Subject: Freezer box for 100 cryovials

Hello,

We supply biobanks and hospital laboratories. We need a plain plastic box with a lid that keeps 100 cryovials upright in a freezer, in ten rows of ten, because our customers' databases log samples that way. Expect about 100,000 boxes a year. This is a cheap product, bought by the carton, but it must survive years of reuse.

The vials are the usual 1.8 and 2 ml ones: 12.4 mm in diameter, 48 to 49 mm high, with caps up to 13.5 mm, and about 4 g each when filled. The standard place for them is 12.7 to 13.8 mm clear. The box goes into rack compartments 142 mm wide, 142 mm deep and 54 mm high. On open shelves, people stack full boxes six high. An empty box should weigh no more than 110 g.

It lives at -20 to -80 °C, never in liquid nitrogen. Between uses it is washed with detergent, wiped with 70% ethanol or dilute bleach, and autoclaved empty and open at 121 °C for 20 minutes. Melted frost and wash water must not stay in it.

Mixed-up samples are our worst complaint. Staff must be able to tell a vial's row and column with the box shut, and it must be impossible to close the box so that places read wrongly. If a shut box tips onto its side, no vial may change places.

Staff wear thick gloves. At least 10 mm of every vial must stand free to be gripped once the box is open. The lid should come off with less than 12 N, yet stay on when somebody picks up a full box by the lid, which they will.

Please send us your proposal.

Regards,
Purchasing, laboratory storage

## Design

**Ten vials across 142 mm**

The rack and the vials squeeze the plan from both sides. Caps of 13.5 mm must pass each other, so the pitch has to exceed 13.5 mm. I take 13.6 mm. With the smallest standard place, 12.7 mm, ten cells span 9 × 13.6 + 12.7 = 135.1 mm. The sides add 2.45 mm each, which makes the box 140 mm square and leaves 1 mm a side in the rack. A pitch of 14 mm would be kinder to gloves, but the same sides would bring the box to 143.6 mm, and it would not enter.

In height, a 49 mm vial needs a little air above it, so I allow 50 mm inside. A floor and a lid top of 1 mm each give 52 mm, and feet of 1 mm and lettering of 0.4 mm bring the box to 53.4 mm, 0.6 mm under the rack's limit. Walls of 1.5 mm would make it 54.4 mm, too high to go in, and on the floor, top and skirt they add about 22 g and break the 110 g limit.

**The grid**

Slotted strips, nine each way, are the cheap way to divide a cardboard box. Here they would mean 1.8 million loose strips a year, with slots that trap dirt. I mould the dividers in one piece with the base.

Round wells would hold a vial well, but they fill the corners between them with plastic. That is about 35 mm² more per cell, which over 17 mm of depth and 100 cells comes to some 50 g. Square cells win.

Pitch less cell leaves 0.9 mm for a divider at its root. With 0.5° of draft on each face, it thins to 0.6 mm over 17 mm of height, and I stop there so that the ribs still fill. At 25 mm high the top would be under 0.5 mm. The cell opens from 12.7 mm at the floor to 13 mm at the mouth, so a vial can lean about 1.6° towards a divider. Between every two neighbouring cells, the divider's top has a dip 1 mm deep and 6 mm wide. A vial's round foot that lands slightly off-centre rests on the dip's two flanks and slides back towards its cell. Each floor has a 6 mm drain. Surface tension in a 3 mm one can hold back almost 10 mm of water, in this one about 5 mm. I go no wider, because a round-bottomed vial already sinks 0.8 mm into it. A flat shelf would cover the drains, so eight feet under the sides, 1 mm high, hold the floor clear of it.

**A lid without a hinge or a snap**

A moulded hinge would have to bend at -80 °C, where polypropylene is brittle. A snap has to stretch over an undercut at the same temperature. A lid reaching down to the shelf would leave nothing of the base to hold while pulling. So I use a lift-off lid whose skirt ends 29 mm above the shelf, on a shoulder of the base, with a 10 mm neck inside it. The neck's rim is then 39 mm up. The shortest vial's top is at 50 mm, so 11 mm stands free, or 10.2 mm if its bottom is round and sinks into the drain. A 12 mm neck would leave only 9 mm.

The play between skirt and neck is 0.2 mm a side. The skirt's mouth flares by 0.5 mm and the neck's rim is chamfered by 0.3 mm, so a gloved hand can start the lid about 1 mm off-centre.

A loose lid would drop a full base, which weighs about 4.5 N. Eight friction ribs, two a side, stand 0.38 mm proud of the neck and so press 0.18 mm into the skirt. They sit 62 mm either side of the middle, near the corners, where both walls are stiff. I estimate 3.3 N on each. With a friction of 0.3, less the 1° draft that helps the lid off, the hold is 8 × 3.3 × (0.3 - 0.017) = 7.5 N.

**One way round, and a scale on top**

A printed arrow would not stop anyone closing the box wrongly. I cut one corner of base and lid at 45°, by 5 mm. Turned any other way, the lid's cut corner meets a square corner of the neck and the lid stays at least 7 mm up there. The cut can't grow much. It passes through the corner of cell 1 and comes within 6.5 mm of the vial's axis, and the vial's radius is 6.2 mm. A 6 mm cut would come to 5.8 mm and hit the vial.

The lid's top carries nine shallow lines each way, 118 mm long at a pitch of 13.2 mm. With lines alone the user would have to count, which invites slips, and frost may hide lines 0.1 mm deep. So letters A to J run down the left edge and numbers 1 to 10 along the top, about 4 mm high and 0.4 mm proud, read with the cut corner at the top left. The outermost lines lie 1.6 mm inside the dividers below them, too little to confuse two places.

**Material and moulding**

High-density polyethylene is tougher in the cold but too close to softening at 121 °C. Polycarbonate is tough too, but repeated steam and alkaline detergent degrade it, and it costs more. Polypropylene takes the autoclave, detergent, ethanol and dilute bleach. I choose a high-flow laboratory copolymer, listed as PP medical. It needs no medical approval, since the sample touches only its vial. Both pieces are of it, so they shrink alike and the lid's fit lasts into the cold.

At 100,000 a year, injection moulding pays for a steel tool for each piece. Even at 25 s a cycle, one cavity needs about 700 hours a year. Thermoforming could make a lid, but not one with both faces of the skirt controlled to a 0.2 mm fit, and it can't make the grid.

Both pieces open straight, without slides. The base parts at the shoulder: the cavity forms the sides below, and the core forms neck, ribs, cells and drains. The neck's inner face continues the line of the cell walls, opening by 0.5° a side, so nothing is undercut. If the sides ran straight down from the shoulder's edge, they would be about 2 mm thick beside a 1 mm floor, and would cool slowly and sink. I set them back by 0.8 mm under a narrow ledge, which makes them 1.2 to 1.4 mm.

Each piece is fed at its centre, in a dimple 0.5 mm deep that keeps the gate's pip off the shelf and off the lid's surface. The wall behind is raised to keep its thickness. In the base this bump lies under a divider crossing, and in the lid between four caps, so neither touches a vial.

There are no bought parts in the box; the vials are the user's own. After moulding, both pieces shrink for 48 hours. Then the corner and middle cells are gauged, the lid is pressed on with its cut corner over the base's, the seating and pull-off force are checked, and the box is bagged.

**Against the brief**

The count is met: 100 places, in ten rows of ten. Their width is to be tested: it is 13 mm at the mouth but 12.7 mm at the floor, exactly the smallest standard place, so any extra shrinkage of the moulding takes it below. The cores must be made larger by that tolerance, which thins the dividers; how far is to be worked out with the posts below. The rack fit is met at 140 × 140 × 53.4 mm; the ribs bow the skirt out by an estimated 0.25 mm, which still leaves room. The empty mass is met at 92 g, but must be checked again with the additions below. The free height is met at 11 mm for the shortest vial, or 10.2 mm if its bottom is round, but in a full box the widest caps stand only 0.1 mm apart, so thick gloves can't grip an inner vial by its sides. No pitch that fits the rack makes room for fingers; would a cap picker suit the buyer?

Draining is not met. The feet let water leave on a flat shelf too, but surface tension can still hold back about 5 mm of it in a 6 mm hole, and a film in the 1 mm gap below, so the box may need a shake. A flat-footed vial covers its drain, and a leaking vial will drip through it. A drain that empties with the vial in place has to be worked out and tried with water.

The cut corner keeps a wrongly turned lid from seating, but the skirt is only 1 mm thick and the neck thins to about 0.4 mm at its rim, so how much force it withstands is to be tested. Reading a place is met on a clear lid, by its row letters and column numbers; whether they stay legible through frost is to be tested. In a shut box tipped on its side, a vial can rise at most 2 mm above its cell's floor, against dividers 17 mm high, so it can't change places while the lid is on; whether friction keeps the lid on through the knock is to be tested.

The lid's hold is not met. At a friction of 0.2, as on wet faces, it falls to 4.8 N, barely more than the full base, and a jerk or a crept skirt could let go. A full box should still be carried by its base. The pull of 7.5 N is under 12 N at room temperature, but at -80 °C polypropylene is at least twice as stiff, which takes the pull to about 15 N, over the limit. Besides, 0.1 mm more or less on the ribs changes the grip by half, so they must be tuned in the tool. No tuning suits both wet and cold, so a catch that is opened and closed by hand must carry the base instead, and the ribs be eased until the lid comes off under 12 N at -80 °C. The catch has to be worked out for gloves, the cold and the rack's 1 mm a side, and may cost a slide in the tool.

Stacking is to be tested. Five full boxes put about 25 N on the lowest lid. I allow 30 N, which over a skirt edge 0.5 mm wide and about 550 mm long is 0.1 MPa. Even a straight stack bears on the top about 1.1 mm inside the skirt, though, through eight feet 6 mm long. At 3.75 N a foot, that bends the 1 mm top to about 4 MPa. As nothing locates one box on the next, a crooked one presses on the thin top further in. The lid needs a guide that keeps the feet beside the skirt, still to be worked out within the rack's height. The ribs already dish that top by an estimated 0.35 mm, which leaves about 0.6 mm over the tallest vial.

Life through freezing and autoclaving is to be tested. Most inner corners are rounded, but only by 0.2 to 0.35 mm, and a box dropped at -80 °C may crack. The dividers are light: I estimate that a side push of 2 N on a single cap overstrains one. A gloved hand easily does that, and the divider's middle, where the vial leans, has no room to thicken. So the cells' upright corners, which round vials leave free, must grow into posts that take the push, hollow from below to save weight; their size is to be worked out within the 18 g left, which must also cover the catch and the stacking guide. The dividers' roots are 90% of the floor's thickness, so sink marks may show on the underside, and the posts' walls must be no thicker, or they will deepen them. Cost is not yet worked out, and must be before release, with the catch and any slide it needs; two mouldings and no fasteners help.

The model that follows still lacks these changes. Next:

1. Work out the catch and the eased ribs, and try both with a full box, wet and at -80 °C; release waits for them.
2. Work out the corner posts, the larger cores, the stacking guide and a drain that empties, do the open tests on boxes moulded with them, and work out the cost; release waits for these too.
3. Hear the buyer on the cap picker; without one, gloves can't draw the inner vials of a full box, so release waits for the answer.

design.py (build123d, millimetres) builds the pieces and their assembly, and ends with product, the parts list, where each made piece names the folder of its shop programs. Its other words: bodies: what moves as one, the first standing still; joints: a tree, each at 0 in the pose drawn; after: joints that move first; holds_by: the pair that keeps a setting, or hand, or load; loose: taken away before the rest moves; stops: copies that meet at the end of a range; order: each copy with the way it comes from, and how far; show: about six seconds of the product at work; prop: only held or worked on; carries: the load of its use; yearly: how many are made in a year; spec: the ratings, loads, sizes and flows of such a product.

FILE: design.py
"""100-place cryo box: a base with a moulded-in grid and a keyed lift-off lid, both of natural PP."""
from math import copysign, radians, sqrt, tan

from build123d import *


MATERIAL = "PP medical"  # a high-flow laboratory copolymer, with no medical approval

# Outside
WIDTH = 140  # at the seam, where both pieces are widest
HEIGHT = 52  # from the floor's underside to the lid's top, without feet and lettering
SEAM = 28  # the base's shoulder, on which the lid stands
CORNER_R = 2.5
BEVEL = 5  # the cut corner at place 1 keys the lid
EDGE_R, FOOT_R = 1, 0.5  # round the lid's top and the base's foot
DRAFT = 1
FOOT_HEIGHT, FOOT_WIDTH, FOOT_LENGTH = 1, 1, 6  # two feet a side keep the drains off the shelf
FOOT_INSET = 2.5  # of their middles from the seam, under the base's sides

# Walls
WALL = 1  # floor, lid top, skirt and the neck's root; leaves a cryobox's 50 inside
INSIDE_R = 0.35
SET_BACK = 0.8  # of the base's sides under the shoulder, which keeps them 1.2 to 1.4 thick and free of sinks
LEDGE, LEDGE_CHAMFER = 1.5, 1  # the band that carries the shoulder
DIMPLE_D, DIMPLE_FLAT, DIMPLE_DEPTH = 4.5, 3, 0.5  # sinks the gate's pip, in the middle of floor and lid

# Lid
LID_HEIGHT = HEIGHT - SEAM

INDEX_PITCH = 13.2
LINE_LENGTH = 118
LINE_R, LINE_DEPTH = 0.4, 0.1  # shallow and round-bottomed, which eases the notch in the cold lid
LABEL_AT, LABEL_SIZE, LABEL_HEIGHT = 64, 6, 0.4  # letters and numbers beyond the lines' ends, raised against frost

# Cells: each a cryovial hole (12.7 to 13.8 clear), for 2 ml cryovials of 12.4 x 48 to 49 with caps to 13.5
ROWS = 10
PITCH = 13.6
CELL = 12.7  # clear at the floor, 13 at the mouth
DIVIDER = PITCH - CELL  # at its root
CELL_DRAFT = 0.5
CELL_DEPTH = 17  # as high as the drafted dividers stay 0.6 thick
GRID_TOP = WALL + CELL_DEPTH
CELL_R = 0.3  # upright corners and floor corners
SCALLOP_R, SCALLOP_DEPTH = 5, 1  # a dip in each divider's top, whose flanks lead a vial's foot in by 0.8 a side
DRAIN_D = 6  # holds back half the water of a 3 mm one; a round-bottomed vial sinks 0.8 into it
CORE_STEP = 0.03  # the outer cells' cores stand so far inside the wall above them

# Neck inside the skirt, with two friction ribs a side
NECK = 10
PLAY = 0.2  # a side
LEAD, NECK_LEAD, SKIRT_LEAD = 1.2, 0.3, 0.5  # height and widths of the lead-ins: the lid finds the neck from 1.1 aside
RIB_PROUD = 0.38  # presses the skirt with 3.3 N: the lid holds 7.5 N at a friction of 0.3, a full base weighs 4.5
RIB_FLAT, RIB_R = 1, 2  # its flat and its round ends
RIB_LAND, RIB_RAMP, RAMP_ANGLE = 5, 3.5, 8
RIB_SPACING = 124  # close to the corners, where skirt and neck are stiff enough to grip

# One filled 2 ml cryovial of the tallest kind in place 100, as one solid with its cap; it isn't sold with the box
VIAL_D, VIAL_HEIGHT, CAP_D, CAP_HEIGHT = 12.4, 49, 13, 9
VIAL_AT = ((ROWS - 1) * PITCH / 2, -(ROWS - 1) * PITCH / 2, FOOT_HEIGHT + WALL)

# Handling
LID_LIFT, VIAL_LIFT = 80, 50


def lean(height, angle):
    """How far a drafted wall moves over its height."""
    return height * tan(radians(angle))


def outline(inset=0, radius=None):
    """The box's plan with its bevelled corner, so far inside the seam."""
    with BuildSketch(mode=Mode.PRIVATE) as plan:
        Rectangle(WIDTH - 2 * inset, WIDTH - 2 * inset)
        chamfer(plan.vertices().sort_by(Axis((0, 0, 0), (-1, 1, 0)))[-1], BEVEL - inset * (2 - sqrt(2)))
        fillet(plan.vertices(), radius or CORNER_R - inset)
    return plan.sketch


def tapered(plan, z, height, angle=DRAFT):
    """A plan at z, drawn up or down by height and narrowing by the draft; a negative draft widens it."""
    with BuildPart(mode=Mode.PRIVATE) as prism:
        with BuildSketch(Plane.XY.offset(z)):
            add(plan)
        extrude(amount=height)
        draft(prism.faces().filter_by(Plane.XY, reverse=True), Plane.XY.offset(z), angle * copysign(1, height))
    return prism.part


def cell():
    """The room for one vial: a tapered well, its drain, and the space over it, which dips into each divider's top."""
    well = tapered(Rectangle(CELL, CELL), WALL, CELL_DEPTH, -CELL_DRAFT)
    with BuildPart() as room:
        add(well)
        fillet(room.edges() - room.edges().group_by(Axis.Z)[-1], CELL_R)
        with BuildSketch():
            Circle(DRAIN_D / 2)
        extrude(amount=WALL)
        with BuildSketch(Plane.XY.offset(GRID_TOP)):
            Rectangle(PITCH, PITCH)
        extrude(amount=HEIGHT - GRID_TOP)
        for plane in (Plane.XZ, Plane.YZ):
            with BuildSketch(plane), Locations((0, GRID_TOP - SCALLOP_DEPTH + SCALLOP_R)):
                Circle(SCALLOP_R)
            extrude(amount=PITCH / 2, both=True)
    return room.part


def friction_rib():
    """A flat rib with round ends that leans with the neck and runs out in a ramp."""
    foot = SlotCenterToCenter(RIB_FLAT, 2 * RIB_R, rotation=90)
    with BuildPart() as rib:
        add(tapered(foot, SEAM, RIB_LAND))
        extrude(rib.faces().sort_by(Axis.Z)[-1], amount=RIB_RAMP, taper=RAMP_ANGLE)
    return rib.part


def gate_dimple():
    """The shallow recess round a gate."""
    return Cone(DIMPLE_D / 2, DIMPLE_FLAT / 2, DIMPLE_DEPTH, align=(Align.CENTER, Align.CENTER, Align.MIN))


def make_base():
    outside = WALL + PLAY  # the neck's face and the foot of the inner face, as insets from the seam
    inside = (WIDTH - ROWS * PITCH + DIVIDER) / 2 - CORE_STEP
    one_cell, rib, dimple = cell(), friction_rib(), gate_dimple()
    foot = tapered(Rectangle(FOOT_WIDTH, FOOT_LENGTH), 0, -FOOT_HEIGHT)
    with BuildPart() as row, GridLocations(PITCH, 0, ROWS, 1):
        add(one_cell)
    with BuildPart() as room:
        # inside walls that run straight up to the neck's top, the back of the gate dimple, and the cells
        add(tapered(outline(inside, INSIDE_R), 0, HEIGHT, -CELL_DRAFT))
        add(dimple.moved(Pos(Z=WALL)), mode=Mode.SUBTRACT)
        with GridLocations(0, PITCH, 1, ROWS):
            add(row.part, mode=Mode.INTERSECT)
    with BuildPart() as base:
        # shoulder and body
        add(tapered(outline(), SEAM, -LEDGE))
        chamfer(base.edges().group_by(Axis.Z)[0], LEDGE_CHAMFER)
        add(tapered(outline(SET_BACK), SEAM, -SEAM))
        fillet(base.edges().group_by(Axis.Z)[0], FOOT_R)
        # neck with its lead-in
        add(tapered(outline(outside), SEAM, NECK))
        shoulder = base.faces().filter_by(Plane.XY).sort_by(Axis.Z)[1]
        fillet(shoulder.inner_wires()[0].edges(), PLAY)
        rim = base.faces().sort_by(Axis.Z)[-1]
        chamfer(rim.edges(), NECK_LEAD, LEAD, reference=rim)
        # friction ribs
        with PolarLocations(WIDTH / 2 - outside + RIB_PROUD - RIB_R, 4), GridLocations(0, RIB_SPACING, 1, 2):
            add(rib)
        # feet, which in a stack stand between the letters of the lid below
        with PolarLocations(WIDTH / 2 - FOOT_INSET, 4), GridLocations(0, (ROWS - 2) * INDEX_PITCH, 1, 2):
            add(foot)
        # gate dimple and inside
        add([dimple, room.part], mode=Mode.SUBTRACT)
    return base.part


def make_lid():
    dimple = Pos(Z=LID_HEIGHT) * Rot(X=180) * gate_dimple()
    with BuildPart() as lid:
        # top and skirt
        add(tapered(outline(), 0, LID_HEIGHT))
        fillet(lid.edges().group_by(Axis.Z)[-1], EDGE_R)
        add(tapered(outline(WALL), 0, LID_HEIGHT - WALL), mode=Mode.SUBTRACT)
        ceiling = lid.faces().filter_by(Plane.XY).sort_by(Axis.Z)[1]
        fillet(ceiling.edges(), INSIDE_R)
        # lead-in at the mouth
        rim = lid.faces().sort_by(Axis.Z)[0]
        chamfer(rim.inner_wires()[0].edges(), SKIRT_LEAD, LEAD, reference=rim)
        # gate dimple, raised inside between four caps
        add(dimple.moved(Pos(Z=-WALL)))
        add(dimple, mode=Mode.SUBTRACT)
        # index, nine lines each way
        for plane in (Plane.XZ, Plane.YZ):
            with BuildSketch(plane), Locations((0, LID_HEIGHT + LINE_R - LINE_DEPTH)), GridLocations(INDEX_PITCH, 0, ROWS - 1, 1):
                Circle(LINE_R)
            extrude(amount=LINE_LENGTH / 2, both=True, mode=Mode.SUBTRACT)
        # row letters and column numbers, starting at the cut corner
        with BuildSketch(Plane.XY.offset(LID_HEIGHT)):
            for i in range(ROWS):
                along = (i - (ROWS - 1) / 2) * INDEX_PITCH
                with Locations((-LABEL_AT, -along)):
                    Text("ABCDEFGHIJ"[i], LABEL_SIZE, font_style=FontStyle.BOLD)
                with Locations((along, LABEL_AT)):
                    Text(str(i + 1), LABEL_SIZE, font_style=FontStyle.BOLD)
        extrude(amount=LABEL_HEIGHT)
    return lid.part


def make_cryovial():
    with BuildPart() as vial:
        Cylinder(VIAL_D / 2, VIAL_HEIGHT, align=(Align.CENTER, Align.CENTER, Align.MIN))
        with BuildSketch(Plane.XY.offset(VIAL_HEIGHT)):
            Circle(CAP_D / 2)
        extrude(amount=-CAP_HEIGHT)
        ends = vial.edges().group_by(Axis.Z)
        fillet(ends[0] + ends[-1], EDGE_R)
    return vial.part


if __name__ == "__main__":
    assembly = Compound(children=[
        Location((0, 0, FOOT_HEIGHT)) * make_base(),  # Base-1
        Location((0, 0, FOOT_HEIGHT + SEAM)) * make_lid(),  # Lid-1
        Location(VIAL_AT) * make_cryovial(),  # Cryovial-1
    ])

FULL_GRIP = RIB_LAND - LEAD  # the lid's travel on the ribs' lands
RIBS_BITE = FULL_GRIP + (RIB_PROUD - PLAY - lean(FULL_GRIP, DRAFT)) / lean(1, RAMP_ANGLE)  # and until they let go
on_base = {"grip": "Base-1", "at": [0, SET_BACK - WIDTH / 2, FOOT_HEIGHT + SEAM / 2], "source": "worked"}
on_lid = {"joint": "lid", "grip": "Lid-1", "at": [0, -WIDTH / 2, FOOT_HEIGHT + SEAM + LID_HEIGHT / 2], "hold": "Base-1",
          "by": [["Lid-1", "Base-1"]], "source": "worked"}
on_vial = {"joint": "vial", "grip": "Cryovial-1", "at": [*VIAL_AT[:2], VIAL_AT[2] + VIAL_HEIGHT - CAP_HEIGHT / 2], "hold": "Base-1",
           "by": ["weight"], "source": "worked"}

product = {
    "name": "100-place cryo box with lid",
    "yearly": 100000,
    "pieces": {
        "Base": {"folder": "base", "material": MATERIAL, "finish": "translucent white plastic"},
        "Lid": {"folder": "lid", "material": MATERIAL, "finish": "translucent white plastic"},
        "Cryovial": {"bought": "cryovial 2 ml 12.4 x 49", "material": "PP", "finish": "white plastic", "grams": 4, "prop": True},
    },
    "bodies": {"base": ["Base-1"], "lid": ["Lid-1"], "vial": ["Cryovial-1"]},
    "joints": [
        {"name": "lid", "type": "slide", "on": "base", "moves": "lid", "at": [0, 0, FOOT_HEIGHT + SEAM], "axis": [0, 0, 1],
         "range": [0, LID_LIFT], "loose": True, "holds_by": ["Base-1", "Lid-1"]},
        {"name": "vial", "type": "slide", "on": "base", "moves": "vial", "at": VIAL_AT, "axis": [0, 0, 1],
         "range": [0, VIAL_LIFT], "loose": True, "after": {"lid": LID_LIFT}},
    ],
    "stops": [
        {"joint": "lid", "at": 0, "between": ["Lid-1", "Base-1"]},
        {"joint": "vial", "at": 0, "between": ["Cryovial-1", "Base-1"]},
    ],
    "order": [
        {"put": ["Base-1"]},
        {"put": ["Cryovial-1"], "from": [0, 0, 1], "travel": SEAM + NECK},
        {"put": ["Lid-1"], "from": [0, 0, 1], "travel": LID_LIFT},
    ],
    "show": [
        {"move": {"lid": LID_LIFT}, "seconds": 1.6},
        {"move": {"vial": VIAL_LIFT}, "seconds": 1.4},
        {"move": {"vial": 0}, "seconds": 1.4},
        {"move": {"lid": 0}, "seconds": 1.6},
    ],
    "carries": [{"on": ["Lid-1"], "newtons": 30}],  # about six full boxes stacked on it
    "spec": {
        "size": [WIDTH, WIDTH, HEIGHT + FOOT_HEIGHT + LABEL_HEIGHT],
        "grams": 92,
        "mates": [["Base-1", "cryovial hole"]],
        "wetted": ["Base-1", "Lid-1"],  # by frost and cleaning; the sample touches only its vial
        "meets": ["water", "ethanol", "bleach", "autoclave"],
        "range_c": [-80, 121],
        "acts": [  # dry and at room temperature, with one vial; a full box weighs 4.8 N
            {"act": "lift", "mate": "freezer shelf", **on_base, "by": ["weight"], "curve": [[0, 0], [1, 1], [100, 1]]},
            {"act": "pull lid off", **on_lid, "from": 0, "to": LID_LIFT,
             "curve": [[0, 7.5], [FULL_GRIP, 3.5], [RIBS_BITE, 0.3], [LID_LIFT, 0.3]]},
            {"act": "tube from hole", **on_vial, "from": 0, "to": VIAL_LIFT, "curve": [[0, 0.04], [VIAL_LIFT, 0.04]]},
            {"act": "tube into hole", **on_vial, "from": VIAL_LIFT, "to": 0, "curve": [[VIAL_LIFT, -0.04], [0, -0.04]]},
            {"act": "press lid on", **on_lid, "at": [0, -(WIDTH + LINE_LENGTH) / 4, FOOT_HEIGHT + HEIGHT], "from": LID_LIFT, "to": 0,
             "curve": [[LID_LIFT, -0.3], [RIBS_BITE, -0.3], [FULL_GRIP, 5], [0, 8]]},
        ],
    },
}
